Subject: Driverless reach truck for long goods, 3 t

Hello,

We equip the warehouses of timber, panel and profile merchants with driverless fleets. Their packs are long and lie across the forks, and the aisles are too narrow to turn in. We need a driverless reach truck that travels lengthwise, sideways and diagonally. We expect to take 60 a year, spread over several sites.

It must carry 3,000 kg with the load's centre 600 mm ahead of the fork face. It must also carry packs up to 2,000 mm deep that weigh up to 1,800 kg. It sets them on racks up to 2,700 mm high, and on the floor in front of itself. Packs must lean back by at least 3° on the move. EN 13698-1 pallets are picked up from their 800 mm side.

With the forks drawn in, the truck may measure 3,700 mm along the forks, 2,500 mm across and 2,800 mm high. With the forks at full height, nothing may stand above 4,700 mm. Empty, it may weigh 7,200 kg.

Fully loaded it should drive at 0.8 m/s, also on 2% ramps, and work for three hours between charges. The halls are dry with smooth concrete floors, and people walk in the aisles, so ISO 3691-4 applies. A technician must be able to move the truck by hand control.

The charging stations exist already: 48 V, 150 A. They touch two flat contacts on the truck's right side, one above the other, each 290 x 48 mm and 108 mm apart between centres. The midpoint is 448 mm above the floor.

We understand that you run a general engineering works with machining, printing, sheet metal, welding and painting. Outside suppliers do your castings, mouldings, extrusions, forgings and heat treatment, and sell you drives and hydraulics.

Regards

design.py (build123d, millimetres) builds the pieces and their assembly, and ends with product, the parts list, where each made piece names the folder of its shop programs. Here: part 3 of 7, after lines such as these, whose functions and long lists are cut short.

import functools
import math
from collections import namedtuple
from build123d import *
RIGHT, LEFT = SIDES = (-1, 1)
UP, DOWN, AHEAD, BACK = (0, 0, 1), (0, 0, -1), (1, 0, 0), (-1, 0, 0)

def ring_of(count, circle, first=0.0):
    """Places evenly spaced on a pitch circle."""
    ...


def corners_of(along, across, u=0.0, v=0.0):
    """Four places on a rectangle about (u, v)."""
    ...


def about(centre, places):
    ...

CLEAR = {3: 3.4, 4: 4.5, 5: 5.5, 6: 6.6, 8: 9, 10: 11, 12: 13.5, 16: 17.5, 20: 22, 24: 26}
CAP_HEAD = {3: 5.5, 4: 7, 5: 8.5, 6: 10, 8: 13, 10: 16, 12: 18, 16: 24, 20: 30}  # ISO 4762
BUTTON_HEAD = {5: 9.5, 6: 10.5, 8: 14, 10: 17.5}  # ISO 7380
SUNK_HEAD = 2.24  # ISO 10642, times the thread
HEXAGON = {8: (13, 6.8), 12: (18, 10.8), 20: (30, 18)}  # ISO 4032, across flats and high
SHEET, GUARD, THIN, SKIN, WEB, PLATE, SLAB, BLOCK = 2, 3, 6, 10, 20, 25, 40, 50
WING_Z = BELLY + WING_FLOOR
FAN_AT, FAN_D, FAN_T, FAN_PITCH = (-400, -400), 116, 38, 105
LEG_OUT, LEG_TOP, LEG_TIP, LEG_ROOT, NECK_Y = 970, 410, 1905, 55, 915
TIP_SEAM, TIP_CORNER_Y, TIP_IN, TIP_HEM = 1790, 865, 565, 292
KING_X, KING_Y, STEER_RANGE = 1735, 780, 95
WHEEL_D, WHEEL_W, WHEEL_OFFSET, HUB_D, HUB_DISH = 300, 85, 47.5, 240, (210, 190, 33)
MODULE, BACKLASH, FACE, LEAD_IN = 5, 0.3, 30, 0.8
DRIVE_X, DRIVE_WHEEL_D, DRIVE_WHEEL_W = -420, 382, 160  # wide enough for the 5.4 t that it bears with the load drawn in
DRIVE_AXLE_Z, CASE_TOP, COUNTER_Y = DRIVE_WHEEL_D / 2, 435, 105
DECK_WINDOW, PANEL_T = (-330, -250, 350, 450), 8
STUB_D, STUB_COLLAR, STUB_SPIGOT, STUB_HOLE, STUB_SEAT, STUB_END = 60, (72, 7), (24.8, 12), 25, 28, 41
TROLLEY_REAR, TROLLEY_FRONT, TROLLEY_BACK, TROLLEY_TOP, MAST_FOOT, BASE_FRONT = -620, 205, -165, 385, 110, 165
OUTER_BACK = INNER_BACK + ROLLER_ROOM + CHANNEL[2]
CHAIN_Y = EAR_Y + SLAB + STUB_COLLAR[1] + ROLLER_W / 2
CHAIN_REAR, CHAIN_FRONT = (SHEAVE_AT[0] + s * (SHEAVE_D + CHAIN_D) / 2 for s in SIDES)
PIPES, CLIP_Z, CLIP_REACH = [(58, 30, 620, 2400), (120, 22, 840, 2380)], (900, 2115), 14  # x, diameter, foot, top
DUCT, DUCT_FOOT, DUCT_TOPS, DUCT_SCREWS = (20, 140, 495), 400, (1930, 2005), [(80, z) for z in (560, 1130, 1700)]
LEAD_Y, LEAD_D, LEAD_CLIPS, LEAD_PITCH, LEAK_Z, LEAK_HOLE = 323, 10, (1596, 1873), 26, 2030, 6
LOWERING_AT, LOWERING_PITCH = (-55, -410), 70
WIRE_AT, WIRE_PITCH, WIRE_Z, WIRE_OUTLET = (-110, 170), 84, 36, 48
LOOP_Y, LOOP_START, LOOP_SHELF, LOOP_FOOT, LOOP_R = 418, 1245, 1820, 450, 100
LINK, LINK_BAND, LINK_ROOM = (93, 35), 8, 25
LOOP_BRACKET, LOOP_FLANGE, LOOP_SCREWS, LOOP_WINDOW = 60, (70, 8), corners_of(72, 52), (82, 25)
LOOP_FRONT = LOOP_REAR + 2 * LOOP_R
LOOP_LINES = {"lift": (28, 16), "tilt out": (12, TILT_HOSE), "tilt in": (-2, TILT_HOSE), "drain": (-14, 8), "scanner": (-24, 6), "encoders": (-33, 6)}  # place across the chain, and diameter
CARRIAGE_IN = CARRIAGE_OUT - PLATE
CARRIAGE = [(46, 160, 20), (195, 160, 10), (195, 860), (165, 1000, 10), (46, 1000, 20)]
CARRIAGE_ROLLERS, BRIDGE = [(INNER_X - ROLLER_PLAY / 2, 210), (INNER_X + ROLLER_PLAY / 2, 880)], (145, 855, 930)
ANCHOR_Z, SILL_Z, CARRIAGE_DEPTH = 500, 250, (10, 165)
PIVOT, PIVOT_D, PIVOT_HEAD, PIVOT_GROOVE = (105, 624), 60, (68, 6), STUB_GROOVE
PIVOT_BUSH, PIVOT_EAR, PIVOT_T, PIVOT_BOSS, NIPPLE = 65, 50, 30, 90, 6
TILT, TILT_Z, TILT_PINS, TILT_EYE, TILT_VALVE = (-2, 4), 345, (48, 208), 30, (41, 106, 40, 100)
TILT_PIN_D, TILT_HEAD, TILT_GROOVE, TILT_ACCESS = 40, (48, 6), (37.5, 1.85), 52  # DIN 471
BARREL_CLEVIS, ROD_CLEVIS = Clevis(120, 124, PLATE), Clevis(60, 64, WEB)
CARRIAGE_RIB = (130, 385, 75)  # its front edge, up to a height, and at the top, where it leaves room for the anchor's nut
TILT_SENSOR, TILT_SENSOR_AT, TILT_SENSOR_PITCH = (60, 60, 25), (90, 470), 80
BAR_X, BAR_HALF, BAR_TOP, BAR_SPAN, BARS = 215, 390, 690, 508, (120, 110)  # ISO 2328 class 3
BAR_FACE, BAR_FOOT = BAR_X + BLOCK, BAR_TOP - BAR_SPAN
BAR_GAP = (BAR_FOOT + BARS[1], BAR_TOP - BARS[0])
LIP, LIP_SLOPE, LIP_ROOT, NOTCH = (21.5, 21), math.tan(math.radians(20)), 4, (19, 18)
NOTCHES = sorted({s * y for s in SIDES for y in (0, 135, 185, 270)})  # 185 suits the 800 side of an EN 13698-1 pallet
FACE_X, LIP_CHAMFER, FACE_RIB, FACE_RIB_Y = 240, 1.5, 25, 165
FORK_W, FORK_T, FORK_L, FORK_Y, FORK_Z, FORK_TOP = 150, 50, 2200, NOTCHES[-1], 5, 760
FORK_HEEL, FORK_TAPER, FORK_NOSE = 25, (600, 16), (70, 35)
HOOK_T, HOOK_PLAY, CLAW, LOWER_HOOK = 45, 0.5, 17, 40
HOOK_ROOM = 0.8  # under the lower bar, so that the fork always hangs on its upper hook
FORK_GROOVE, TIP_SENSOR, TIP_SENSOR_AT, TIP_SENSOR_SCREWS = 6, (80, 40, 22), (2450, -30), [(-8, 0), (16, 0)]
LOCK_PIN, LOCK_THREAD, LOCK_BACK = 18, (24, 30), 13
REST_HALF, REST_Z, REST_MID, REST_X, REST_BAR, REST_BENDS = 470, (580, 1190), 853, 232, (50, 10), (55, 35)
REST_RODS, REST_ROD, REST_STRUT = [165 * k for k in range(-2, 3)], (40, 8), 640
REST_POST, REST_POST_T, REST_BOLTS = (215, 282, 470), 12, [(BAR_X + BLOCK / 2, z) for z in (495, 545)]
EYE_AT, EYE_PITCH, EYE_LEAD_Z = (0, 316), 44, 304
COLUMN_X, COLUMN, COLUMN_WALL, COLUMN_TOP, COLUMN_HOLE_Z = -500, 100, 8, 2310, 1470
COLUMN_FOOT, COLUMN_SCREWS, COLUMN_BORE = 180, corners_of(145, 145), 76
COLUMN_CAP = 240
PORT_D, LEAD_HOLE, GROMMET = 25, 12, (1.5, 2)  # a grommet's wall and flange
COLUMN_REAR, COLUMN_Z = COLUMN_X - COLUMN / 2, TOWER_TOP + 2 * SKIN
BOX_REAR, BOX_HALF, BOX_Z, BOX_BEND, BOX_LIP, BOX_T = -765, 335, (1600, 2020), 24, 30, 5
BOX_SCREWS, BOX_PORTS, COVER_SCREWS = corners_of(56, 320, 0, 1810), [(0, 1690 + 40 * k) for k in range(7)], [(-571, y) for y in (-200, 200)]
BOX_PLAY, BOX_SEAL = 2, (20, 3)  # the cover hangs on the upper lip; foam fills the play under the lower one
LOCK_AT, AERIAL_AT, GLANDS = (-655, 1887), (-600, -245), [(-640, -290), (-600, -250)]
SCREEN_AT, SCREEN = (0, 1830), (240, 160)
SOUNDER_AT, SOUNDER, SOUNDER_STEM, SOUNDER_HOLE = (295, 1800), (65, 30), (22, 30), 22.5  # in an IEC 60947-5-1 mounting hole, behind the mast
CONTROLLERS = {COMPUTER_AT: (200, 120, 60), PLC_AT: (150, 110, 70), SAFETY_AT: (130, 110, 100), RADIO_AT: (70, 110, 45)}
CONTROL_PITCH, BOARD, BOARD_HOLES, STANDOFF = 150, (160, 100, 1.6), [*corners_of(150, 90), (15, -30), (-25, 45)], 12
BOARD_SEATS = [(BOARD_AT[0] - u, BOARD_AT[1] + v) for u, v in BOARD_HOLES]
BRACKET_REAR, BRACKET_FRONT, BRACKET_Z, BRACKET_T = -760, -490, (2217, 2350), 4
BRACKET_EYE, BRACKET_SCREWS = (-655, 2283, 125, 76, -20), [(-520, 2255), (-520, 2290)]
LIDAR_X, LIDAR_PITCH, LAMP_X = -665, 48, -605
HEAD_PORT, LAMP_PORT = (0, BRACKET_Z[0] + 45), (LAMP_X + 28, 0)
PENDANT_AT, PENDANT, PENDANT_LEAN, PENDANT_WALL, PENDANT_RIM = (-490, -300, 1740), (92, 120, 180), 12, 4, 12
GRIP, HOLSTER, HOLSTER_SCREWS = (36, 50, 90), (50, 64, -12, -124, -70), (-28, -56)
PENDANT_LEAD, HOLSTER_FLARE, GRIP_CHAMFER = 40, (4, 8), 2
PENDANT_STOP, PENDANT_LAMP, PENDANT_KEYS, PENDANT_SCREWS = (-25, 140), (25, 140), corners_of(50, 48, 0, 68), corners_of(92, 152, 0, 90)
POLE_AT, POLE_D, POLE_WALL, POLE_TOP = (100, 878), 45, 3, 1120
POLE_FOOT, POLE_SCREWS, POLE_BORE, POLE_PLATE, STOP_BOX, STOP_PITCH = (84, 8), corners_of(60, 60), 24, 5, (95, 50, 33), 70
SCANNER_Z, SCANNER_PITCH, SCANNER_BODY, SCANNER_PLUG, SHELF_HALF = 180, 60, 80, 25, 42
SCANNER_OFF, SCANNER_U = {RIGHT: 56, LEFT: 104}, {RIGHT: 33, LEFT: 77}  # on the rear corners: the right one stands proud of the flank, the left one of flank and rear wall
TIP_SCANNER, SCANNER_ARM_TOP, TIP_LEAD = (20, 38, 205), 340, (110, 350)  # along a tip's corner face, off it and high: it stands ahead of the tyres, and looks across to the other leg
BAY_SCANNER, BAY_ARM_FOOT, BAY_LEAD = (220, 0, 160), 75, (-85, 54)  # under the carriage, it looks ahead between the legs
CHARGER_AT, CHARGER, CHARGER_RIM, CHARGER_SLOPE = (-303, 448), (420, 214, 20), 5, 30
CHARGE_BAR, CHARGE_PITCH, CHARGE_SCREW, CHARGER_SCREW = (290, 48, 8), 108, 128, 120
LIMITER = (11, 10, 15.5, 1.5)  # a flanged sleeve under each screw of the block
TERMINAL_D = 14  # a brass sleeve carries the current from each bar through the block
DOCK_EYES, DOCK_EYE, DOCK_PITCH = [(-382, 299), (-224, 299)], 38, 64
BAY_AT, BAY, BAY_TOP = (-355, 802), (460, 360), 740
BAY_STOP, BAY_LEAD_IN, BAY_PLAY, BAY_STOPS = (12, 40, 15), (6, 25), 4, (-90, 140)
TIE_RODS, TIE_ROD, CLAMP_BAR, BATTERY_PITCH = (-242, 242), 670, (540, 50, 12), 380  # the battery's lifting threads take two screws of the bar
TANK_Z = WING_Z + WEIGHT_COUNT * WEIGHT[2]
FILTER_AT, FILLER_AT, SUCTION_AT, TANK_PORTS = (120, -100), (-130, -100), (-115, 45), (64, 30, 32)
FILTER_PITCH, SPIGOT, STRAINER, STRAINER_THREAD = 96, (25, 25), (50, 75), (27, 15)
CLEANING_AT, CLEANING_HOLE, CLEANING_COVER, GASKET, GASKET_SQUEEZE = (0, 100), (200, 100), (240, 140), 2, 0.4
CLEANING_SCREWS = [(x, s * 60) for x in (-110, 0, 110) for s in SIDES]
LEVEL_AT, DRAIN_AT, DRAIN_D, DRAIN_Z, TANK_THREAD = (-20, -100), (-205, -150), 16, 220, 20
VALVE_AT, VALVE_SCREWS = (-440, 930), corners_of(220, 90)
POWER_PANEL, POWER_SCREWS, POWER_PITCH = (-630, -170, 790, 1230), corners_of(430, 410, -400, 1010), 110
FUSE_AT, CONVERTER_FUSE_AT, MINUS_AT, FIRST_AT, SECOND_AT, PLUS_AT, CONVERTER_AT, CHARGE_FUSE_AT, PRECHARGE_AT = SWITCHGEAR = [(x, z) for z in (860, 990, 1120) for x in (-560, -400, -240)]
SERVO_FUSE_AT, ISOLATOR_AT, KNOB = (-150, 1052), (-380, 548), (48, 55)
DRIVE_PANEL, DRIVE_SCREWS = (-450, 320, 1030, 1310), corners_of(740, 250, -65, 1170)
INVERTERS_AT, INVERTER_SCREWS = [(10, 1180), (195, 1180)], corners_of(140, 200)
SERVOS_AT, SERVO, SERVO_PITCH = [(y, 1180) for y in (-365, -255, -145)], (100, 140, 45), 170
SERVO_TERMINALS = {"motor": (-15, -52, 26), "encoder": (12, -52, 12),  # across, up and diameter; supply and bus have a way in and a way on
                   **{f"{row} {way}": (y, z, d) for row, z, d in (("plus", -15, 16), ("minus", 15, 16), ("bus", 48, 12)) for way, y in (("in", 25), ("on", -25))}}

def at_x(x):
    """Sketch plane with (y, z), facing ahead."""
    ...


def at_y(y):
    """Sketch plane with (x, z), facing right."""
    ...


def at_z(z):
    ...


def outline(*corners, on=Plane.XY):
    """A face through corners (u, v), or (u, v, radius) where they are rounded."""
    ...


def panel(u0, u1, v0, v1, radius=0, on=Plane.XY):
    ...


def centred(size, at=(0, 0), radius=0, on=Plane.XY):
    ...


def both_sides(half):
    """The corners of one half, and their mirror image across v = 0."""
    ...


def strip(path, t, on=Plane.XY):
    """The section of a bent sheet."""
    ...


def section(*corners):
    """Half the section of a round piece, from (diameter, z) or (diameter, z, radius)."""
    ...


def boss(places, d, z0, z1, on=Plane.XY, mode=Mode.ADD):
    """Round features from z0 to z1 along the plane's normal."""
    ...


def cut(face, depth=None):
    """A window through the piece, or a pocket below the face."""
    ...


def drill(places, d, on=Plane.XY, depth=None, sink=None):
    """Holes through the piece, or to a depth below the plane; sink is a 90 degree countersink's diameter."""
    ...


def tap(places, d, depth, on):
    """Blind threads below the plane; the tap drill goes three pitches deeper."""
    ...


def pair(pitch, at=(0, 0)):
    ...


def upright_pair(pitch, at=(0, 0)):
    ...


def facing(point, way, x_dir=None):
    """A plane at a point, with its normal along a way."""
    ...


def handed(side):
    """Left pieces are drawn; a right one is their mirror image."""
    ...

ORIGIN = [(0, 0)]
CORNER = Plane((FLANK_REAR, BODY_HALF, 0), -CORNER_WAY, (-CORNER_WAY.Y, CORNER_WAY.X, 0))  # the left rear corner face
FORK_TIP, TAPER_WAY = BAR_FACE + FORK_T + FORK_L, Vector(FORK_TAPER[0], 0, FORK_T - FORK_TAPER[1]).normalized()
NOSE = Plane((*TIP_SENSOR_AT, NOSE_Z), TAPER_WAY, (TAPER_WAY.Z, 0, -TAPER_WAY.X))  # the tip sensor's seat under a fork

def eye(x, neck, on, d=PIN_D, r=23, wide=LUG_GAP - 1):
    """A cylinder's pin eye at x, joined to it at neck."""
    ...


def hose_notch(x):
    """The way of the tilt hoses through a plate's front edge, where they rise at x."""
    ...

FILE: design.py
def make_clip(d):
    """Bought: a P-clip, with the face that it is screwed to at +y."""
    with BuildPart() as clip:
        boss(ORIGIN, d + 4, -10, 10)
        extrude(panel(-d / 2 - CLIP_REACH - 9, 0, d / 2 - 2, d / 2 + 2), 10, both=True)
        drill(ORIGIN, d)
        drill([(-d / 2 - CLIP_REACH, 0)], CLEAR[8], at_y(0))
    return clip.part


def make_lead_clip():
    """Bought: a saddle clip with two ears; z = 0 is the face that it is screwed to."""
    with BuildPart() as clip:
        axis = [(0, LEAD_D / 2 + 2)]
        extrude(centred((LEAD_PITCH + 12, 20), radius=5), 2)
        boss(axis, LEAD_D + 4, -10, 10, at_y(0))
        drill(axis, LEAD_D, at_y(0))
        drill(pair(LEAD_PITCH), CLEAR[5])
    return clip.part


def make_hose_duct():
    with BuildPart() as duct:
        rear, front, out = DUCT
        low, high = DUCT_TOPS
        extrude(strip([(rear, OUTER_BACK), (front, OUTER_BACK, 4), (front, out, 4), (rear, out)], GUARD, at_z(DUCT_FOOT)), high - DUCT_FOOT)
        cut(outline((front, low), (front, high), (rear, high), (front - 10, low), on=at_y(0)))
        drill(DUCT_SCREWS, CLEAR[8], at_y(OUTER_BACK), GUARD)
        drill(DUCT_SCREWS, 24, at_y(out - GUARD), GUARD)  # for the driver
    return duct.part


def make_duct_lid():
    with BuildPart() as lid:
        rear, front, out = DUCT
        half = (out - OUTER_BACK) / 2 - GUARD
        extrude(panel(-8, math.hypot(front - 10 - rear, DUCT_TOPS[1] - DUCT_TOPS[0]) - 2, -half, half, 7), GUARD)
    return lid.part


def make_duct_shelf():
    """The energy chain hangs from it; the lines that go on down the duct pass its inner edge."""
    with BuildPart() as shelf:
        rear, front, out = DUCT[0] + 10, DUCT[1] - GUARD, DUCT[2] - GUARD
        inner = LOOP_Y - LINK[0] / 2 - 4
        extrude(outline((rear, inner, 5), (front, inner), (front, out, 5), (rear, out)), SKIN)
        cut(centred(LOOP_WINDOW[::-1], (LOOP_FRONT, LOOP_Y), 5))
        drill(about((LOOP_FRONT, LOOP_Y), [screw[::-1] for screw in LOOP_SCREWS]), 6)
    return shelf.part


def make_loop_bracket():
    """Bought: the flanged end link of the energy chain. Its split insert clamps each line, and lines the window; z = 0 is the face that it is screwed to."""
    with BuildPart() as bracket:
        extrude(centred((LINK[0], LOOP_FLANGE[0]), radius=5), LOOP_FLANGE[1])
        extrude(centred(LINK), LOOP_BRACKET)
        extrude(centred((LOOP_WINDOW[0] - 1, LOOP_WINDOW[1] - 1), radius=5), -SKIN)
        cut(centred((LINK[0] - 2 * LINK_BAND, LINK_ROOM), on=at_z(LOOP_BRACKET)), LOOP_BRACKET / 2)
        for place, d in LOOP_LINES.values():
            drill([(place, 0)], d)
        drill(LOOP_SCREWS, CLEAR[6])
    return bracket.part


def make_lowering_valve():
    """Bought: it shares the oil between the lift cylinders, and limits the speed of lowering."""
    with BuildPart() as valve:
        extrude(centred((100, 76), radius=5), 20)
        extrude(centred((50, 76), radius=5), 110)
        boss([(0, -15)], 26, 110, 135)
        drill(pair(LOWERING_PITCH), CLEAR[8])
    return valve.part


def make_wire_encoder(way):
    """Bought: a draw-wire encoder, whose wire leaves along a way."""
    with BuildPart() as encoder:
        extrude(centred((40, WIRE_PITCH + 16), radius=4), 4)
        extrude(centred((64, 2 * WIRE_Z), (0, WIRE_Z), 14, at_y(0)), 32, both=True)
        boss(ORIGIN, 12, 0, WIRE_OUTLET, facing((0, 0, WIRE_Z), way))
        drill(upright_pair(WIRE_PITCH), CLEAR[6])
    return encoder.part


# Carriage, forks and backrest


def tilt_access(*pins):
    """A notch on a tilt pin's axis, for the boring bar, the press ram and the pin itself."""
    drill([(x, TILT_Z) for x in pins], TILT_ACCESS)


def make_carriage_side():
    with BuildPart() as plate:
        extrude(outline(*CARRIAGE), PLATE)
        tilt_access(*TILT_PINS)
        drill(CARRIAGE_ROLLERS, STUB_HOLE)
        drill([PIVOT], PIVOT_D)
    return plate.part


def make_pivot_boss():
    """Doubles the pivot pin's seat in the carriage side; it runs inside the inner rail."""
    with BuildPart() as ring:
        boss(ORIGIN, PIVOT_BOSS, 0, PLATE)
        drill(ORIGIN, PIVOT_D, at_z(PLATE), sink=PIVOT_D + 2 * LEAD_IN)
    return ring.part


def make_carriage_bridge():
    with BuildPart() as bridge:
        extrude(panel(-CARRIAGE_IN, CARRIAGE_IN, *BRIDGE[1:]), PLATE)
    return bridge.part


def make_carriage_sill():
    with BuildPart() as sill:
        extrude(panel(*CARRIAGE_DEPTH, -CARRIAGE_IN, CARRIAGE_IN), PLATE)
    return sill.part


def make_anchor_plate():
    with BuildPart() as plate:
        extrude(panel(*CARRIAGE_DEPTH, -CARRIAGE_IN, CARRIAGE_IN), BLOCK)
        drill([(CHAIN_FRONT, s * CHAIN_Y) for s in SIDES], CLEAR[20])
        hose_notch(CHAIN_FRONT)
    return plate.part


def make_carriage_rib():
    """Takes half the tilt thrust; it stands beside the cylinder's barrel, and so can be deep."""
    with BuildPart() as rib:
        (front, knee, top), rear, foot = CARRIAGE_RIB, CARRIAGE_DEPTH[0], SILL_Z + PLATE
        extrude(outline((rear, foot), (front, foot), (front, knee, 40), (top, ANCHOR_Z), (rear, ANCHOR_Z)), BARREL_CLEVIS.rib)
        drill([(TILT_PINS[0], TILT_Z)], TILT_PIN_D, at_z(BARREL_CLEVIS.rib), sink=TILT_PIN_D + 2 * LEAD_IN)
    return rib.part


def tilt_eye(x, neck, clevis):
    """A bushed eye with its grease nipple."""
    eye(x, neck, at_y(0), TILT_PIN_D, TILT_EYE, clevis.eye)
    boss([(x, 0)], 7, TILT_EYE - 2, TILT_EYE + 12)


def make_tilt_barrel():
    """Bought, like its rod: the tilt cylinder, drawn from its rear pin. The valve that holds the load is flanged on it, ahead of the hoses."""
    with BuildPart() as barrel:
        rear, front, half, top = TILT_VALVE
        boss(ORIGIN, 118, 33, 113, at_x(0))
        extrude(panel(rear, front, -half, half, 4), top)
        boss(ORIGIN, 100, 45, 97, at_x(0), Mode.SUBTRACT)
        boss(ORIGIN, 50.1, 45, 113, at_x(0), Mode.SUBTRACT)
        tilt_eye(0, 34, BARREL_CLEVIS)
    return barrel.part


def make_tilt_rod():
    with BuildPart() as rod:
        end = TILT_PINS[1] - TILT_PINS[0]
        boss(ORIGIN, 99.9, 55, 77, at_x(0))
        boss(ORIGIN, 50, 77, end - 30, at_x(0))
        tilt_eye(end, end - 32, ROD_CLEVIS)
    return rod.part


def hook_rebate(way):
    """Leaves the 20 degree lip on a bar's edge; way points from that edge into the bar."""
    top, deep = BLOCK - LIP[0], LIP[1]
    cut(outline((0, 0), (0, top), (way * deep, top - deep * LIP_SLOPE, LIP_ROOT), (way * deep, 0), on=at_x(0)))


def make_upper_bar():
    """ISO 2328 class 3 top bar, with notches for the forks' lock pins; z = 0 is its back."""
    with BuildPart() as bar:
        extrude(panel(-BAR_HALF, BAR_HALF, -BARS[0], 0), BLOCK)
        hook_rebate(-1)
        chamfer(bar.edges().filter_by(Axis.X).group_by(Axis.Y)[-1].sort_by(Axis.Z)[-1], LIP_CHAMFER)
        cut([centred((NOTCH[0], 2 * NOTCH[1]), (y, 0)) for y in NOTCHES])
    return bar.part


def make_lower_bar():
    """ISO 2328 class 3 bottom bar; z = 0 is its back."""
    with BuildPart() as bar:
        extrude(panel(-BAR_HALF, BAR_HALF, 0, BARS[1]), BLOCK)
        hook_rebate(1)
        chamfer(bar.edges().filter_by(Axis.X).group_by(Axis.Y)[0].sort_by(Axis.Z)[-1], LIP_CHAMFER)
    return bar.part


def make_bar_post():
    with BuildPart() as post:
        extrude(panel(BAR_X, BAR_FACE, *BAR_GAP), PLATE)
        tilt_access(TILT_PINS[1])
        drill(REST_BOLTS, 16)
    return post.part


def make_face_plate():
    with BuildPart() as plate:
        extrude(panel(PLATE - BAR_HALF, BAR_HALF - PLATE, *BAR_GAP), WEB)
        tap(pair(EYE_PITCH, EYE_AT), 4, 11, at_z(WEB))
        drill([(EYE_AT[0], EYE_LEAD_Z)], 10)
        tap([(y, -z) for y, z in upright_pair(TILT_SENSOR_PITCH, TILT_SENSOR_AT)], 5, 10, facing((0, 0, 0), DOWN))
    return plate.part


def make_face_rib():
    """Stands on the face plate, level with the bars' faces."""
    with BuildPart() as rib:
        extrude(centred((BAR_FACE - FACE_X - WEB, FACE_RIB)), BAR_GAP[1] - BAR_GAP[0])
    return rib.part


def make_pivot_ear():
    with BuildPart() as ear:
        x, z = PIVOT
        extrude(outline((BAR_X, BAR_GAP[1] + 5), (BAR_X, z + PIVOT_EAR), (x - PIVOT_EAR, z + PIVOT_EAR, 35), (x - PIVOT_EAR, z - PIVOT_EAR, 35)), PIVOT_T)
        drill([PIVOT], PIVOT_BUSH, at_z(PIVOT_T), sink=PIVOT_BUSH + 2 * LEAD_IN)
        drill(ORIGIN, NIPPLE, facing((x, z + PIVOT_EAR, PIVOT_T / 2), (0, 1, 0)), PIVOT_EAR)
    return ear.part


def make_pivot_bush():
    """Bought: a wrapped bush with grease pockets and a feed hole."""
    with BuildPart() as bush:
        boss(ORIGIN, PIVOT_BUSH, 0, PIVOT_T)
        drill(ORIGIN, PIVOT_D)
        drill(ORIGIN, NIPPLE, facing((0, PIVOT_BUSH, PIVOT_T / 2), (0, 1, 0)), PIVOT_BUSH)
    return bush.part


def make_nipple():
    """Bought: a grease nipple."""
    with BuildPart() as nipple:
        revolve(section((0, -5.5), (NIPPLE, -5.5), (NIPPLE, 3), (4.5, 3), (4.5, 6), (6.5, 8, 2), (3, 11), (0, 11)), Axis.Z)
        extrude(hexagon(7), 3)
    return nipple.part


def make_tilt_rib():
    """The sensors' leads pass between it and the lower bar."""
    with BuildPart() as rib:
        low, high = BAR_GAP
        rear, foot, top = TILT_PINS[1] - 35, BAR_FOOT + LIP[1] + 10, BAR_TOP - LIP[1] - 10
        extrude(outline((BAR_X - 12, foot), (BAR_X, foot), (BAR_X, low + 20, 8), (FACE_X, low + 20), (FACE_X, high), (BAR_X, high), (BAR_X, top), (BAR_X - 12, top), (rear, high), (rear, low + 8)), ROD_CLEVIS.rib)
        drill([(TILT_PINS[1], TILT_Z)], TILT_PIN_D, at_z(ROD_CLEVIS.rib), sink=TILT_PIN_D + 2 * LEAD_IN)
    return rib.part

def make_fork():
    """Bought: a forged and tempered fork arm with its hooks, and a groove in its neutral layer for the tip sensor's lead."""
    with BuildPart() as fork:
        face, tip, blade, half = BAR_FACE + FORK_T, FORK_TIP, FORK_Z + FORK_T, FORK_W / 2
        throat, back, layer = BAR_FACE - LIP[0] - HOOK_PLAY, BAR_FACE - HOOK_T, (FORK_T - FORK_GROOVE) / 2
        extrude(outline((BAR_FACE, FORK_Z, FORK_HEEL + 35), (tip - FORK_TAPER[0], FORK_Z), (tip, blade - FORK_TAPER[1], 4), (tip, blade, 8), (face, blade, FORK_HEEL), (face, FORK_TOP, 6),
                        (BAR_FACE, FORK_TOP), on=at_y(0)), half, both=True)
        cut([outline((tip - FORK_NOSE[0], s * half), (tip, s * half), (tip, s * (half - FORK_NOSE[1]))) for s in SIDES])
        for seat, claw, end in ((BAR_TOP, -CLAW, FORK_TOP), (BAR_FOOT - HOOK_ROOM, CLAW, BAR_FOOT - LOWER_HOOK)):
            extrude(outline((BAR_FACE, seat), (throat, seat), (throat - CLAW * LIP_SLOPE, seat + claw), (back, seat + claw), (back, end, 6), (BAR_FACE, end), on=at_y(0)), half, both=True)
        drill([(BAR_FACE - LOCK_BACK, 0)], LOCK_PIN + 0.5, at_z(FORK_TOP), FORK_TOP - BAR_TOP + CLAW)
        drill([(BAR_FACE - LOCK_BACK, 0)], LOCK_THREAD[0], at_z(FORK_TOP), LOCK_THREAD[1] + 4)
        cut(strip([(BAR_FACE + layer, FORK_TOP), (BAR_FACE + layer, FORK_Z + layer, 10), (tip - FORK_NOSE[0], FORK_Z + layer)], FORK_GROOVE, at_y(-half)), FORK_GROOVE)
        drill(TIP_SENSOR_SCREWS, 5, NOSE, 10)
    return fork.part


def make_tip_sensor():
    """Bought: a photo sensor in a steel shoe, which looks ahead from under a fork's nose."""
    with BuildPart() as sensor:
        half, wide, high = TIP_SENSOR[0] / 2, TIP_SENSOR[1], TIP_SENSOR[2]
        extrude(outline((-half, 0), (half, 0), (half, 12), (half - 10, high, 4), (20 - half, high, 6), (-half, 8), on=at_y(0)), wide / 2, both=True)
        cut(centred((wide - 16, 7), (0, 6), 3, at_x(half)), 1.5)
        drill(TIP_SENSOR_SCREWS, CLEAR[5], at_z(high), sink=5 * SUNK_HEAD)
    return sensor.part


def make_lock_pin():
    """Bought: a captive, sprung plunger that is screwed into the upper hook; its lever, turned half round, holds it up. Drawn shut"""
    with BuildPart() as pin:
        (thread, length), end = LOCK_THREAD, BAR_TOP - NOTCH[1] + 4 - FORK_TOP
        revolve(section((0, 30), (16, 30), (16, 0), (thread, 0), (thread, -length), (LOCK_PIN, -length), (LOCK_PIN, end + 2), (LOCK_PIN - 4, end), (0, end)), Axis.Z)
        extrude(hexagon(27), 10)
        extrude(centred((12, 60), (0, 22), 5, at_z(20)), 8)
    return pin.part


def make_rest_hoop():
    with BuildPart() as hoop:
        (low, high), (top, foot), post = REST_Z, REST_BENDS, BAR_HALF + REST_POST_T
        extrude(strip([(post, low), (REST_HALF, low, foot), (REST_HALF, high, top), (-REST_HALF, high, top), (-REST_HALF, low, foot), (-post, low)], REST_BAR[1]), REST_BAR[0])
    return hoop.part


def make_rest_rail():
    with BuildPart() as rail:
        extrude(centred(REST_BAR), 2 * (REST_HALF - REST_BAR[1]))
    return rail.part


def make_rest_strut():
    with BuildPart() as strut:
        extrude(centred(REST_BAR), REST_HALF - REST_BAR[1] - BAR_HALF - REST_POST_T)
    return strut.part


def make_rest_rod():
    with BuildPart() as rod:
        extrude(centred(REST_ROD), REST_Z[1] - REST_MID - 2 * REST_BAR[1])
    return rod.part


def make_rest_post():
    with BuildPart() as post:
        rear, front, foot = REST_POST
        extrude(outline((rear, foot, 8), (front, foot, 8), (front, REST_MID), (REST_X, REST_MID), (REST_X, BAR_TOP), (rear, BAR_TOP - 30)), REST_POST_T)
        drill(REST_BOLTS, CLEAR[16])
    return post.part


def make_pallet_eye():
    """Bought: a photo sensor."""
    with BuildPart() as sensor:
        extrude(centred((EYE_PITCH + 12, 16), radius=3), 3)
        extrude(centred((32, 40), radius=3), 14)
        drill([(0, 6)], 16, at_z(14), 1)
        drill(pair(EYE_PITCH), CLEAR[4])
    return sensor.part


# Column, control box, poles and sensors


def make_column():
    with BuildPart() as column:
        def wall(way, places):
            return facing((way[0] * COLUMN / 2, way[1] * COLUMN / 2, -COLUMN_Z), way, (-way[1], way[0], 0)), places

        inside = COLUMN - 2 * COLUMN_WALL
        extrude(centred((COLUMN, COLUMN), radius=2 * COLUMN_WALL), COLUMN_TOP - COLUMN_Z)
        cut(centred((inside, inside), radius=COLUMN_WALL))
        for (plane, places), d in ((wall(BACK, BOX_SCREWS), 8), (wall(BACK, [*BOX_PORTS, HEAD_PORT]), PORT_D), (wall((0, -1, 0), [(0, COLUMN_HOLE_Z)]), 24),
                                   *[(wall((0, s, 0), [(-s * (x - COLUMN_X), z) for x, z in BRACKET_SCREWS]), 8) for s in SIDES]):
            drill(places, d, plane, COLUMN_WALL + 1)
    return column.part


def make_column_foot():
    with BuildPart() as foot:
        extrude(centred((COLUMN_FOOT, COLUMN_FOOT), radius=12), SKIN)
        drill(ORIGIN, COLUMN_BORE)
        drill(COLUMN_SCREWS, CLEAR[10])
    return foot.part


def make_column_cap():
    """A round platform, notched for the cheeks of the head."""
    with BuildPart() as cap:
        cheek = COLUMN / 2 + BRACKET_T + 1
        boss(ORIGIN, COLUMN_CAP, 0, THIN)
        cut(panel(-COLUMN_CAP, 2 - COLUMN / 2, -cheek, cheek))
        cut([panel(-COLUMN_CAP, BRACKET_FRONT - COLUMN_X + 2, s * (COLUMN / 2 - 2), s * cheek) for s in SIDES])
    return cap.part


def make_head_cheek():
    with BuildPart() as cheek:
        x, z, length, width, lean = BRACKET_EYE
        extrude(panel(BRACKET_REAR, BRACKET_FRONT, *BRACKET_Z, 4), BRACKET_T)
        cut(Pos(x, z) * Rot(Z=lean) * centred((length, width), radius=width / 2))
        drill(BRACKET_SCREWS, CLEAR[8])
    return cheek.part


def make_head_floor():
    with BuildPart() as floor:
        extrude(panel(BRACKET_REAR + 4, COLUMN_REAR - 4, -COLUMN / 2, COLUMN / 2), BRACKET_T)
        drill(upright_pair(LIDAR_PITCH, (LIDAR_X, 0)), CLEAR[4])
        drill([(LAMP_X, 0)], CLEAR[8])
        drill([LAMP_PORT], LEAD_HOLE)
    return floor.part


def make_lidar():
    """Bought: the navigation lidar."""
    with BuildPart() as lidar:
        extrude(centred((65, 65), radius=6), 36)
        revolve(section((0, 36), (52, 36), (52, 68, 24), (0, 68)), Axis.Z)
        drill(upright_pair(LIDAR_PITCH), 4, at_z(10), 10)
    return lidar.part


def make_spot_lamp():
    """Bought: it throws a warning spot on the floor; z = 0 is the top of its stem."""
    with BuildPart() as lamp:
        aim = Plane((-5, 0, -68), (0, 1, 0), (-1, 0, -0.6))
        boss(ORIGIN, 24, -45, 0)
        drill(ORIGIN, 8, depth=16)
        revolve(aim * section((0, -34), (50, -34, 10), (68, -8), (68, 30, 4), (58, 30), (56, 27), (0, 27)), Axis(aim.origin, aim.z_dir))
    return lamp.part


def make_box_back():
    with BuildPart() as back:
        low, high, lip = BOX_Z[0] + SHEET + BOX_PLAY, BOX_Z[1] - SHEET, COLUMN_REAR - BOX_T - BOX_LIP
        face = at_x(COLUMN_REAR)
        extrude(strip([(lip, low), (COLUMN_REAR, low, BOX_T), (COLUMN_REAR, high, BOX_T), (lip, high)], BOX_T, at_y(0)), BOX_HALF - SHEET - BOX_PLAY, both=True)
        drill(BOX_SCREWS, CLEAR[8], face)
        drill(BOX_PORTS, PORT_D, face)
        drill([hole for unit in CONTROLLERS for hole in upright_pair(CONTROL_PITCH, unit)], 5, face)
        drill(BOARD_SEATS, 4.2, face)
        drill([(PENDANT_AT[1], PENDANT_AT[2] + z) for z in HOLSTER_SCREWS], CLEAR[4], face)
        drill([(PENDANT_AT[1], PENDANT_AT[2] + PENDANT_LEAD)], LEAD_HOLE, face)
        drill([SOUNDER_AT], SOUNDER_HOLE, face)
        drill(COVER_SCREWS, 5)
    return back.part


def make_box_seal():
    """Bought: self-adhesive foam, drawn at its free thickness."""
    with BuildPart() as seal:
        wide, t = BOX_SEAL
        extrude(centred((wide, 2 * (BOX_HALF - 5)), (COVER_SCREWS[0][0] - 1, 0)), -t)
        drill(COVER_SCREWS, CLEAR[5])
    return seal.part


def make_box_cover():
    with BuildPart() as cover:
        low, high = BOX_Z
        extrude(strip([(COLUMN_REAR, high), (BOX_REAR, high, BOX_BEND), (BOX_REAR, low, BOX_BEND), (COLUMN_REAR, low)], SHEET, at_y(0)), BOX_HALF, both=True)
        cut(centred(SCREEN, SCREEN_AT, 4, at_x(BOX_REAR)))
        drill(corners_of(SCREEN[0] + 18, SCREEN[1] + 18, *SCREEN_AT), CLEAR[4], at_x(BOX_REAR))
        drill(COVER_SCREWS, CLEAR[5])
        drill([AERIAL_AT], 12.5, at_z(high), SHEET)
        drill(GLANDS, 12.5, at_z(low + SHEET), SHEET)
    return cover.part


def make_box_end(lock):
    with BuildPart() as end:
        low, high, rear = BOX_Z[0] + SHEET, BOX_Z[1] - SHEET, BOX_REAR + SHEET
        extrude(outline((COLUMN_REAR, low), (COLUMN_REAR, high), (rear, high, BOX_BEND + 0.2), (rear, low, BOX_BEND + 0.2)), SHEET)
        if lock:
            drill([LOCK_AT], 22.5)  # IEC 60947-5-1 mounting hole
    return end.part


def make_screen():
    """Bought: a touch panel; z = 0 is the back of its bezel."""
    with BuildPart() as screen:
        extrude(centred((SCREEN[0] + 36, SCREEN[1] + 36), radius=8), 8)
        extrude(centred((SCREEN[0] - 1, SCREEN[1] - 1), radius=5), -40)
        cut(centred((SCREEN[0] - 16, SCREEN[1] - 16), on=at_z(8)), 1)
        drill(corners_of(SCREEN[0] + 18, SCREEN[1] + 18), 4, at_z(7), 7)
    return screen.part


def make_key_switch():
    with BuildPart() as switch:
        revolve(section((0, -30), (22, -30), (22, 0), (56, 0), (52, 8), (34, 8), (32, 5), (0, 5)), Axis.Z)
        extrude(centred((6, 24), radius=2), 18)
    return switch.part


def make_sounder():
    """Bought: it warns all round before a start and during every movement; z = 0 is the panel."""
    with BuildPart() as sounder:
        (d, high), (thread, length) = SOUNDER, SOUNDER_STEM
        revolve(section((0, -length), (thread, -length), (thread, 0), (d, 0), (d, high, 6), (0, high)), Axis.Z)
        drill([*ORIGIN, *ring_of(6, 24)], 6, at_z(high), 10)
    return sounder.part


def make_aerial():
    """Bought: a Wi-Fi whip, folded over."""
    with BuildPart() as aerial:
        boss(ORIGIN, 12, -12, 0)
        boss(ORIGIN, 18, 0, 6)
        boss(ORIGIN, 10, 6, 46)
        boss([(0, 40)], 8, -215, 0, at_y(0))
    return aerial.part


def make_gland():
    """Bought: a spare cable gland, with its blanking plug in."""
    with BuildPart() as gland:
        revolve(section((0, -8), (12, -8), (12, 0), (19, 0), (19, 16, 4), (6.5, 16), (6.5, 14), (0, 14)), Axis.Z)
    return gland.part


def make_grommet(hole, t):
    """Bought: a rubber grommet for a wall from z = 0 to t."""
    with BuildPart() as grommet:
        wall, flange = GROMMET
        bore, rim = hole - 2 * wall, 1.125 * hole
        revolve(section((bore, -flange), (rim, -flange, 1), (rim, 0), (hole, 0), (hole, t), (rim, t), (rim, t + flange, 1), (bore, t + flange)), Axis.Z)
    return grommet.part


def make_plug(d):
    """Bought: the ribbed end plug of a tube; z = 0 is the tube's end."""
    with BuildPart() as plug:
        core, rib = d - 2 * SHEET - 2, d - 2 * SHEET + 0.6
        revolve(section((0, -12), *[corner for z in (-12, -8, -4) for corner in ((core, z), (rib, z + 2), (rib, z + 3), (core, z + 3))], (core, 0), (d, 0), (d, 3, 2), (0, 3)), Axis.Z)
    return plug.part


def make_puck():
    """Bought: the aerial of the remote stop."""
    with BuildPart() as puck:
        revolve(section((0, -14), (16, -14), (16, 0), (36, 0), (36, 28, 16), (0, 28)), Axis.Z)
    return puck.part


def make_fan():
    with BuildPart() as fan:
        extrude(centred((120, 120), radius=6), FAN_T)
        drill(ORIGIN, FAN_D)
        boss(ORIGIN, 44, 2, FAN_T - 2)
        with PolarLocations(0, 2, angular_range=180), Locations((0, 0, 4)):
            Box(FAN_D + 2, 6, 4)
        drill(corners_of(FAN_PITCH, FAN_PITCH), CLEAR[4])
    return fan.part


def make_fan_guard():
    with BuildPart() as guard:
        extrude(centred((120, 120), radius=6), SHEET)
        cut([centred((6, 2 * math.sqrt((FAN_D / 2) ** 2 - (9 * k) ** 2) - 4), (9 * k, 0), 3) for k in range(-5, 6)])
        drill(corners_of(FAN_PITCH, FAN_PITCH), CLEAR[4])
    return guard.part


def make_controller(wide, high, deep, pitch, upright=True):
    """Bought: a finned electronic unit with two mounting ears and a plug."""
    with BuildPart() as unit:
        holes = upright_pair(pitch) if upright else pair(pitch)
        extrude(centred((30, pitch + 16) if upright else (pitch + 16, 30), radius=4), 3)
        extrude(centred((wide, high), radius=4), deep)
        with Locations((0, high / 6, deep)), GridLocations(12, 0, int(wide / 12) - 1, 1):
            Box(5, high / 2, 10, mode=Mode.SUBTRACT)
        extrude(centred((wide - 24, 16), (0, 18 - high / 2), 2, at_z(deep)), 10)
        drill(holes, CLEAR[5])
    return unit.part


def make_servo_drive():
    """Bought: a steering motor's drive, with its terminals on its face."""
    with BuildPart() as drive:
        wide, high, deep = SERVO
        extrude(centred((30, SERVO_PITCH + 16), radius=4), 3)
        extrude(centred((wide, high), radius=4), deep)
        for y, z, d in SERVO_TERMINALS.values():
            boss([(-y, z)], d, deep, deep + 10)
        drill(upright_pair(SERVO_PITCH), CLEAR[5])
    return drive.part


def make_switchgear(high, deep, knob=None):
    """Bought: a contactor, fuse holder or isolator, with two power studs; an isolator's knob goes through the wall that it is screwed to."""
    with BuildPart() as unit:
        extrude(centred((POWER_PITCH + 16, 30), radius=4), 3)
        extrude(centred((88, high), radius=8), deep)
        boss(pair(60), 16, deep, deep + 14)
        if knob:
            boss(ORIGIN, knob[0], 20 - knob[1], 0)
            extrude(centred((12, knob[0] - 4), radius=5), -knob[1])
        drill(pair(POWER_PITCH), CLEAR[5])
    return unit.part


def make_inverter():
    with BuildPart() as inverter:
        extrude(centred((165, 225), radius=6), 10)
        extrude(centred((160, 180), radius=12), 62)
        boss([(30 * k, -60) for k in range(-2, 3)], 18, 62, 78)  # B+, B-, U, V, W
        extrude(centred((60, 24), (0, 55), 3, at_z(62)), 18)
        drill(INVERTER_SCREWS, CLEAR[6])
    return inverter.part


def make_relay_board():
    with BuildPart() as board:
        extrude(centred(BOARD), BOARD[2])
        drill(BOARD_HOLES, 3.2)
    return board.part


PENDANT_HEAD = Plane((0, 0, 0), (math.cos(math.radians(PENDANT_LEAN)), 0, -math.sin(math.radians(PENDANT_LEAN))), (math.sin(math.radians(PENDANT_LEAN)), 0, math.cos(math.radians(PENDANT_LEAN))))
PENDANT_FACE = Plane(PENDANT_HEAD.x_dir * (PENDANT[0] / 2 - PENDANT_WALL), (0, 1, 0), PENDANT_HEAD.x_dir)


def make_pendant_case():
    """Its rim stands proud of the face, and guards the keys."""
    with BuildPart() as case:
        (deep, wide, high), wall = PENDANT, PENDANT_WALL
        rim = PENDANT_FACE.offset(wall + PENDANT_RIM)
        extrude(centred((wide, high), (0, high / 2), 8, rim), -deep - PENDANT_RIM)
        extrude(centred(GRIP, radius=6, on=at_z(6)), -GRIP[2] - 6)
        chamfer(case.faces().sort_by(Axis.Z)[0].edges(), GRIP_CHAMFER)
        cut(centred((wide - 2 * wall, high - 2 * wall), (0, high / 2), 4, rim), deep + PENDANT_RIM - wall)
        for u, v in PENDANT_SCREWS:
            extrude(centred((22, 22), (u, v), 4, PENDANT_FACE), 2 * wall - deep - 1)
        drill(PENDANT_SCREWS, 2.3, PENDANT_FACE, 12)
        cut(centred((GRIP[0] - 2 * wall, GRIP[1] - 2 * wall), radius=3, on=at_z(12)), GRIP[2] + 12)
        drill([(0, PENDANT_LEAD)], 8, at_x(0), deep)
    return case.part


def make_pendant_face():
    with BuildPart() as face:
        _, wide, high = PENDANT
        extrude(centred((wide - 2 * PENDANT_WALL - 1, high - 2 * PENDANT_WALL - 1), (0, high / 2), 4), PENDANT_WALL)
        drill([PENDANT_STOP], 22)
        drill(PENDANT_KEYS, 16)
        drill([PENDANT_LAMP], 8)
        drill(PENDANT_SCREWS, CLEAR[3])
    return face.part


def make_holster():
    with BuildPart() as holster:
        (deep, wide, top, foot, heel), wall = HOLSTER, COLUMN_REAR - PENDANT_AT[0]
        extrude(outline((deep / 2, top), (wall, top), (wall, heel), (-deep / 2, foot, 4), (deep / 2, foot, 4), on=at_y(0)), wide / 2, both=True)
        cut(centred((GRIP[0] + 1, GRIP[1] + 1), radius=6, on=at_z(top)), GRIP[2] + top)
        loft([centred((GRIP[0] + 1 + 2 * grow, GRIP[1] + 1 + 2 * grow), radius=6 + grow, on=at_z(z)) for grow, z in ((HOLSTER_FLARE[0], top), (0, top - HOLSTER_FLARE[1]))], mode=Mode.SUBTRACT)
        cut(centred((GRIP[0] - 10, GRIP[1] - 10), radius=4))
        for z in HOLSTER_SCREWS:
            drill(ORIGIN, 3.3, facing((wall, 0, z), BACK), 18)
    return holster.part


def make_mushroom():
    """Bought: a latching stop button; z = 0 is the panel."""
    with BuildPart() as button:
        revolve(section((0, -24), (22, -24), (22, 0), (30, 0), (30, 22), (40, 30), (40, 44, 5), (0, 44)), Axis.Z)
    return button.part


def make_pilot_lamp():
    """Bought: it lights while the pendant has control; z = 0 is the panel."""
    with BuildPart() as lamp:
        revolve(section((0, -20), (8, -20), (8, 0), (12, 0), (12, 2), (8, 2), (8, 5, 2), (0, 5)), Axis.Z)
    return lamp.part


def make_push_button():
    with BuildPart() as button:
        boss(ORIGIN, 16, -20, 0)
        extrude(centred((20, 20), radius=2), 5)
        extrude(centred((16, 16), radius=2), 8)
    return button.part


def make_pole():
    with BuildPart() as pole:
        boss(ORIGIN, POLE_D, 0, POLE_TOP - LEG_TOP - POLE_FOOT[1])
        drill(ORIGIN, POLE_D - 2 * POLE_WALL)
    return pole.part


def make_pole_foot():
    with BuildPart() as foot:
        extrude(centred((POLE_FOOT[0], POLE_FOOT[0]), radius=8), POLE_FOOT[1])
        drill(ORIGIN, POLE_BORE)
        drill(POLE_SCREWS, CLEAR[8])
    return foot.part


def make_pole_plate():
    with BuildPart() as plate:
        extrude(centred((STOP_BOX[0], STOP_BOX[0]), radius=10), POLE_PLATE)
        drill(ORIGIN, POLE_BORE)
        drill(pair(STOP_PITCH), CLEAR[5])
    return plate.part


def make_stop_base():
    """Bought with its lid and button: a stop station."""
    with BuildPart() as base:
        side, high, _ = STOP_BOX
        extrude(centred((side, side), radius=10), high)
        cut(centred((side - 6, side - 6), radius=7, on=at_z(high)), high - 15)
        drill(ORIGIN, 32)
        drill(pair(STOP_PITCH), 5, at_z(12), 12)
    return base.part


def make_stop_lid():
    with BuildPart() as lid:
        side, _, high = STOP_BOX
        extrude(centred((side + 2, side + 2), radius=11), high)
        fillet(lid.faces().sort_by(Axis.Z)[-1].edges(), 5)
        cut(centred((side - 6, side - 6), radius=7, on=at_z(high - 4)), high)
        drill(ORIGIN, 22)
        screws = corners_of(side - 22, side - 22)
        drill(screws, 10, at_z(high), 3)
        boss(screws, 7, high - 3, high - 1)  # the heads of its captive screws
    return lid.part


def make_scanner_body():
    """Bought with its optics: a safety laser scanner, hung upside down."""
    with BuildPart() as body:
        extrude(centred((SCANNER_BODY, SCANNER_BODY), radius=30), -46)
        drill(pair(SCANNER_PITCH), 5, depth=12)
    return body.part


def make_scanner_optics():
    with BuildPart() as optics:
        revolve(section((0, -46), (70, -46), (80, -74), (80, -82, 4), (0, -82)), Axis.Z)
    return optics.part


def make_scanner_shelf(side):
    with BuildPart() as shelf:
        extrude(outline(*both_sides([(-SCANNER_OFF[side], SHELF_HALF), (SHELF_HALF, SHELF_HALF, 32)])), THIN)
        drill(pair(SCANNER_PITCH), CLEAR[5])
    return shelf.part


def scanner_angle(path):
    """A bent arm, drawn about the scanner that hangs under it; it points along +X, and its screws lie across it."""
    extrude(strip(path, THIN, at_y(0)), SHELF_HALF, both=True)
    cut([outline((SHELF_HALF - 20, s * SHELF_HALF), (SHELF_HALF, s * SHELF_HALF), (SHELF_HALF, s * (SHELF_HALF - 20))) for s in SIDES])
    drill(upright_pair(SCANNER_PITCH), CLEAR[5])


def make_scanner_arm(side):
    """Welded to the corner face of a tip cover."""
    with BuildPart() as arm:
        u, off, z = TIP_SCANNER
        top, hem, corner = SCANNER_ARM_TOP - z, TIP_HEM - z, 8 - u
        scanner_angle([(-off, top), (-off, 0, 8), (SHELF_HALF, 0)])
        cut(outline((-SHELF_HALF, 30), (corner, hem), (corner, top), (-SHELF_HALF, top), on=at_x(0)))
        handed(side)
    return arm.part


def make_bay_arm():
    """Welded to the front edge of the trolley's base."""
    with BuildPart() as arm:
        x, _, z = BAY_SCANNER
        back = BASE_FRONT + THIN - x
        scanner_angle([(back, BAY_ARM_FOOT - z), (back, 0, 8), (SHELF_HALF, 0)])
    return arm.part


def make_charger_block():
    """The insulator of the charging plate."""
    with BuildPart() as block:
        wide, high, t = CHARGER
        extrude(centred((wide, high)), CHARGER_RIM)
        extrude(centred((wide, high), on=at_z(CHARGER_RIM)), t - CHARGER_RIM, taper=90 - CHARGER_SLOPE)
        drill(pair(2 * CHARGER_SCREW), LIMITER[0])
        drill(pair(2 * CHARGER_SCREW), 16, at_z(t), t - LIMITER[1])
        drill(upright_pair(CHARGE_PITCH), TERMINAL_D + 0.5)
        drill(corners_of(2 * CHARGE_SCREW, CHARGE_PITCH), 6)
    return block.part


def make_limiter():
    """Bought: a steel sleeve that takes a screw's preload off the plastic."""
    with BuildPart() as sleeve:
        d, length, flange, t = LIMITER
        revolve(section((CLEAR[8], 0), (d - 0.1, 0), (d - 0.1, length), (flange, length), (flange, length + t), (CLEAR[8], length + t)), Axis.Z)
    return sleeve.part


def make_charge_bar():
    with BuildPart() as bar:
        extrude(centred(CHARGE_BAR), CHARGE_BAR[2])
        drill(pair(2 * CHARGE_SCREW), CLEAR[6], at_z(CHARGE_BAR[2]), sink=6 * SUNK_HEAD)
        drill(ORIGIN, CLEAR[8], at_z(CHARGE_BAR[2]), sink=8 * SUNK_HEAD)
    return bar.part


def make_dock_eye():
    """Bought: an optical docking sensor; z = 0 is the inside of the flank."""
    with BuildPart() as sensor:
        extrude(centred((DOCK_EYE, DOCK_EYE), radius=5), SKIN)
        extrude(centred((DOCK_PITCH + 12, 20), radius=4), -3)
        extrude(centred((48, 48), radius=4), -32)
        drill(pair(DOCK_PITCH), CLEAR[4])
    return sensor.part


# Battery and hydraulic tank


def make_battery():
    with BuildPart() as battery:
        high = BAY_TOP - WING_Z
        extrude(centred(BAY, radius=12), high)
        boss(pair(120, (-60, 110)), 24, high, high + 22)
        drill(pair(BATTERY_PITCH), 12, at_z(high), 22)
        extrude(centred((70, 40), (120, 110), 4, at_z(high)), 20)  # the plug of its management board
    return battery.part


def make_bay_stop():
    """Welded on the wing floor, at its sides only; its slope leads the battery or the counterweights in."""
    with BuildPart() as stop:
        (wide, high, t), (run, rise) = BAY_STOP, BAY_LEAD_IN
        extrude(outline((0, 0), (wide, 0), (wide, high), (run, high), (0, high - rise)), t)
    return stop.part


def make_clamp_bar():
    with BuildPart() as bar:
        extrude(centred(CLAMP_BAR, radius=8), CLAMP_BAR[2])
        drill([*[(x, 0) for x in TIE_RODS], *pair(BATTERY_PITCH)], CLEAR[12])
    return bar.part


def make_tank_shell():
    with BuildPart() as shell:
        half, high = BAY[1] / 2, BAY_TOP - TANK_Z - SKIN
        extrude(strip([(-half, high), (-half, 0, 4), (half, 0, 4), (half, high)], GUARD, at_x(0)), BAY[0] / 2, both=True)
        drill([SUCTION_AT], TANK_PORTS[2] + 0.3, at_y(-half), GUARD)
        drill([DRAIN_AT], DRAIN_D + 0.3)
    return shell.part


def make_tank_end():
    with BuildPart() as end:
        half, high = BAY[1] / 2 - GUARD, BAY_TOP - TANK_Z - SKIN
        extrude(outline((-half, high), (-half, GUARD, 4.2), (half, GUARD, 4.2), (half, high)), GUARD)
    return end.part


def make_tank_lid():
    with BuildPart() as lid:
        extrude(centred(BAY, radius=3), SKIN)
        drill([FILTER_AT], TANK_PORTS[0] + 1)
        drill(pair(FILTER_PITCH, FILTER_AT), 8)
        drill([FILLER_AT], TANK_PORTS[1])
        drill([LEVEL_AT], TANK_THREAD)
        cut(centred(CLEANING_HOLE, CLEANING_AT, 20))
        drill(about(CLEANING_AT, CLEANING_SCREWS), 6)
    return lid.part


def make_cleaning_cover():
    with BuildPart() as cover:
        extrude(centred(CLEANING_COVER, radius=10), THIN)
        drill(CLEANING_SCREWS, CLEAR[6])
    return cover.part


def make_tank_gasket():
    """Drawn at its free thickness."""
    with BuildPart() as gasket:
        extrude(centred(CLEANING_COVER, radius=10), GASKET)
        cut(centred(CLEANING_HOLE, radius=20))
        drill(CLEANING_SCREWS, CLEAR[6])
    return gasket.part


def make_suction_spigot():
    with BuildPart() as spigot:
        boss(ORIGIN, TANK_PORTS[2], -2 * GUARD, SPIGOT[1])
        drill(ORIGIN, SPIGOT[0])
        drill(ORIGIN, STRAINER_THREAD[0], facing((0, 0, -2 * GUARD), DOWN), STRAINER_THREAD[1] + 3)
    return spigot.part


def make_strainer():
    """Bought: the suction strainer; its cage is drawn without the mesh"""
    with BuildPart() as strainer:
        (d, length), (thread, depth) = STRAINER, STRAINER_THREAD
        revolve(section((0, length), (d, length), (d, 0), (thread, 0), (thread, -depth), (22, -depth), (22, 4), (d - 4, 4), (d - 4, length - 4), (0, length - 4)), Axis.Z)
        for plane in (at_x(0), at_y(0)):
            cut(centred((26, length - 16), (0, length / 2), 4, plane))
    return strainer.part


def make_drain_spigot():
    """Ends flush with the inside of the tank's floor."""
    with BuildPart() as spigot:
        boss(ORIGIN, DRAIN_D, GUARD - SPIGOT[1], GUARD)
        drill(ORIGIN, DRAIN_D - 2 * SHEET)
    return spigot.part


def make_drain_valve():
    """Bought: a capped drain valve; z = 0 is the outside of the rear wall."""
    with BuildPart() as valve:
        revolve(section((0, -40), (12, -40), (12, -PLATE), (TANK_THREAD, -PLATE), (TANK_THREAD, 20), (24, 20), (24, 36, 3), (0, 36)), Axis.Z)
        extrude(hexagon(27), 16)
    return valve.part


def make_level_switch():
    """Bought: it reports low or hot oil."""
    with BuildPart() as switch:
        revolve(section((0, -150), (17, -150), (17, -120), (8, -120), (8, -12), (TANK_THREAD, -12), (TANK_THREAD, 30, 3), (0, 30)), Axis.Z)
        extrude(hexagon(27), 10)
    return switch.part


def make_return_filter():
    with BuildPart() as head:
        boss(ORIGIN, TANK_PORTS[0], -190, 0)
        extrude(centred((FILTER_PITCH + 22, 76), radius=30), 8)
        revolve(section((0, 8), (76, 8), (76, 66, 8), (0, 70)), Axis.Z)
        boss([(0, 38)], 34, 30, 52, at_y(0))
        drill(pair(FILTER_PITCH), CLEAR[8])
    return head.part


def make_filler_cap():
    """Bought, with its breather and dipstick."""
    with BuildPart() as cap:
        revolve(section((0, -150), (5, -150), (5, -12), (TANK_PORTS[1], -12), (TANK_PORTS[1], 0), (44, 0), (44, 20), (60, 22), (60, 42, 6), (0, 42)), Axis.Z)
    return cap.part


def make_valve_block():
    """Bought: proportional valves for lift, lower, reach and tilt, which their springs shut without current, with the relief valve and a sensor for the load's pressure."""
    with BuildPart() as block:
        extrude(centred((250, 120), radius=4), 70)
        boss([(55 * k - 82.5, 35) for k in range(4)], 42, -130, -60, at_y(0))
        drill(VALVE_SCREWS, CLEAR[8])
    return block.part


def make_power_panel():
    with BuildPart() as plate:
        extrude(panel(*POWER_PANEL, 6), PANEL_T)
        drill(POWER_SCREWS, CLEAR[8])
        drill([hole for unit in SWITCHGEAR for hole in pair(POWER_PITCH, unit)], 5)
    return plate.part


def make_drive_panel():
    with BuildPart() as plate:
        extrude(panel(*DRIVE_PANEL, 6), PANEL_T)
        drill(DRIVE_SCREWS, CLEAR[8])
        drill([hole for unit in INVERTERS_AT for hole in about(unit, INVERTER_SCREWS)], 6)
        drill([hole for unit in SERVOS_AT for hole in upright_pair(SERVO_PITCH, unit)] + pair(POWER_PITCH, SERVO_FUSE_AT), 5)
    return plate.part


# Standard fasteners


def hexagon(flats, z=0.0):
    return outline(*ring_of(6, flats / math.cos(math.pi / 6)), on=at_z(z))


@functools.cache
def make_screw(standard, d, length):
    with BuildPart() as screw:
        tip = [(0, -length), (d - 1, -length), (d, 0.5 - length)]
        if standard == "ISO10642":
            revolve(section(*tip, (d, d * (1 - SUNK_HEAD) / 2), (d * SUNK_HEAD, 0), (0, 0)), Axis.Z)
            extrude(hexagon(0.65 * d), -0.4 * d, mode=Mode.SUBTRACT)
        elif standard == "ISO7380":
            revolve(section(*tip, (d, 0), (BUTTON_HEAD[d], 0), (BUTTON_HEAD[d], 0.55 * d, 0.45 * d), (0, 0.55 * d)), Axis.Z)
            extrude(hexagon(0.6 * d, 0.55 * d), -0.35 * d, mode=Mode.SUBTRACT)
        elif standard == "ISO4017":
            revolve(section(*tip, (d, 0), (0, 0)), Axis.Z)
            extrude(hexagon(HEXAGON[d][0]), 0.625 * d)
        elif standard == "TAPPING":
            revolve(section((0, -length), (d, 0.8 * d - length), (d, 0), (1.9 * d, 0), (1.9 * d, 0.83 * d, 0.35 * d), (0, 0.83 * d)), Axis.Z)
        else:
            revolve(section(*tip, (d, 0), (CAP_HEAD[d], 0), (CAP_HEAD[d], 0.9 * d), (0.9 * CAP_HEAD[d], d), (0, d)), Axis.Z)
            extrude(hexagon(0.8 * d, d), -0.55 * d, mode=Mode.SUBTRACT)
    return screw.part


def make_nut(d, flats, high):
    with BuildPart() as nut:
        extrude(hexagon(flats), high)
        drill(ORIGIN, d)
    return nut.part


def make_tie_rod():
    with BuildPart() as rod:
        boss(ORIGIN, 12, -TIE_ROD, 0)
    return rod.part


# Places. Where a piece stands on both sides, the right copy comes first.


def each(places, piece):
    return [place * piece for place in places]


def along(y, t):
    """For a plate drawn in (x, z) that lies from y outward."""
    return [at_y(-y).location, at_y(y + t).location]


def across(x, t):
    """For a plate drawn in (y, z) that lies from x forward."""
    return [Plane((x + t, 0, 0), (0, -1, 0), BACK).location, at_x(x).location]


def level(z, t, x=0, y=0):
    """For a plate drawn in (x, y) that lies from z upward."""
    return [Plane((x, -y, z + t), AHEAD, DOWN).location, Pos(x, y, z)]


def seats(plane, places):
    """Places on a plane, facing along its normal."""
    return [plane.location * Pos(u, v) for u, v in places]


def paired(points, way, x_dir=None):
    """Places on the left and their mirror images, facing along a way."""
    return [facing((x, s * y, z), (way[0], s * way[1], way[2]), x_dir).location for s in SIDES for x, y, z in points]


def within(frames, places):
    return [frame * place for frame in frames for place in places]


def under(z, places):
    return [facing((x, y, z), DOWN).location for x, y in places]


def rearward(x, places):
    return [Plane((x, y, z), (0, -1, 0), BACK).location for y, z in places]


def leftward(y, places):
    return [Plane((x, y, z), BACK, (0, 1, 0)).location for x, z in places]


def on_corner(side, u, z, off):
    """A point that stands off a rear corner's face."""
    point = CORNER.from_local_coords((u, z, off))
    return point.X, side * point.Y, point.Z


OUT, IN = (0, 1, 0), (0, -1, 0)
KINGPINS = [Pos(KING_X, s * KING_Y) for s in SIDES]
AXLES = paired([(KING_X, KING_Y, WHEEL_D / 2)], OUT)

WHEELS = within(AXLES, [Pos(0, 0, WHEEL_OFFSET) * Rot(X=180), Pos(0, 0, -WHEEL_OFFSET)])
DRIVE = Pos(DRIVE_X, 0)
DRIVE_AXLE = DRIVE * at_y(0).location * Pos(0, DRIVE_AXLE_Z)
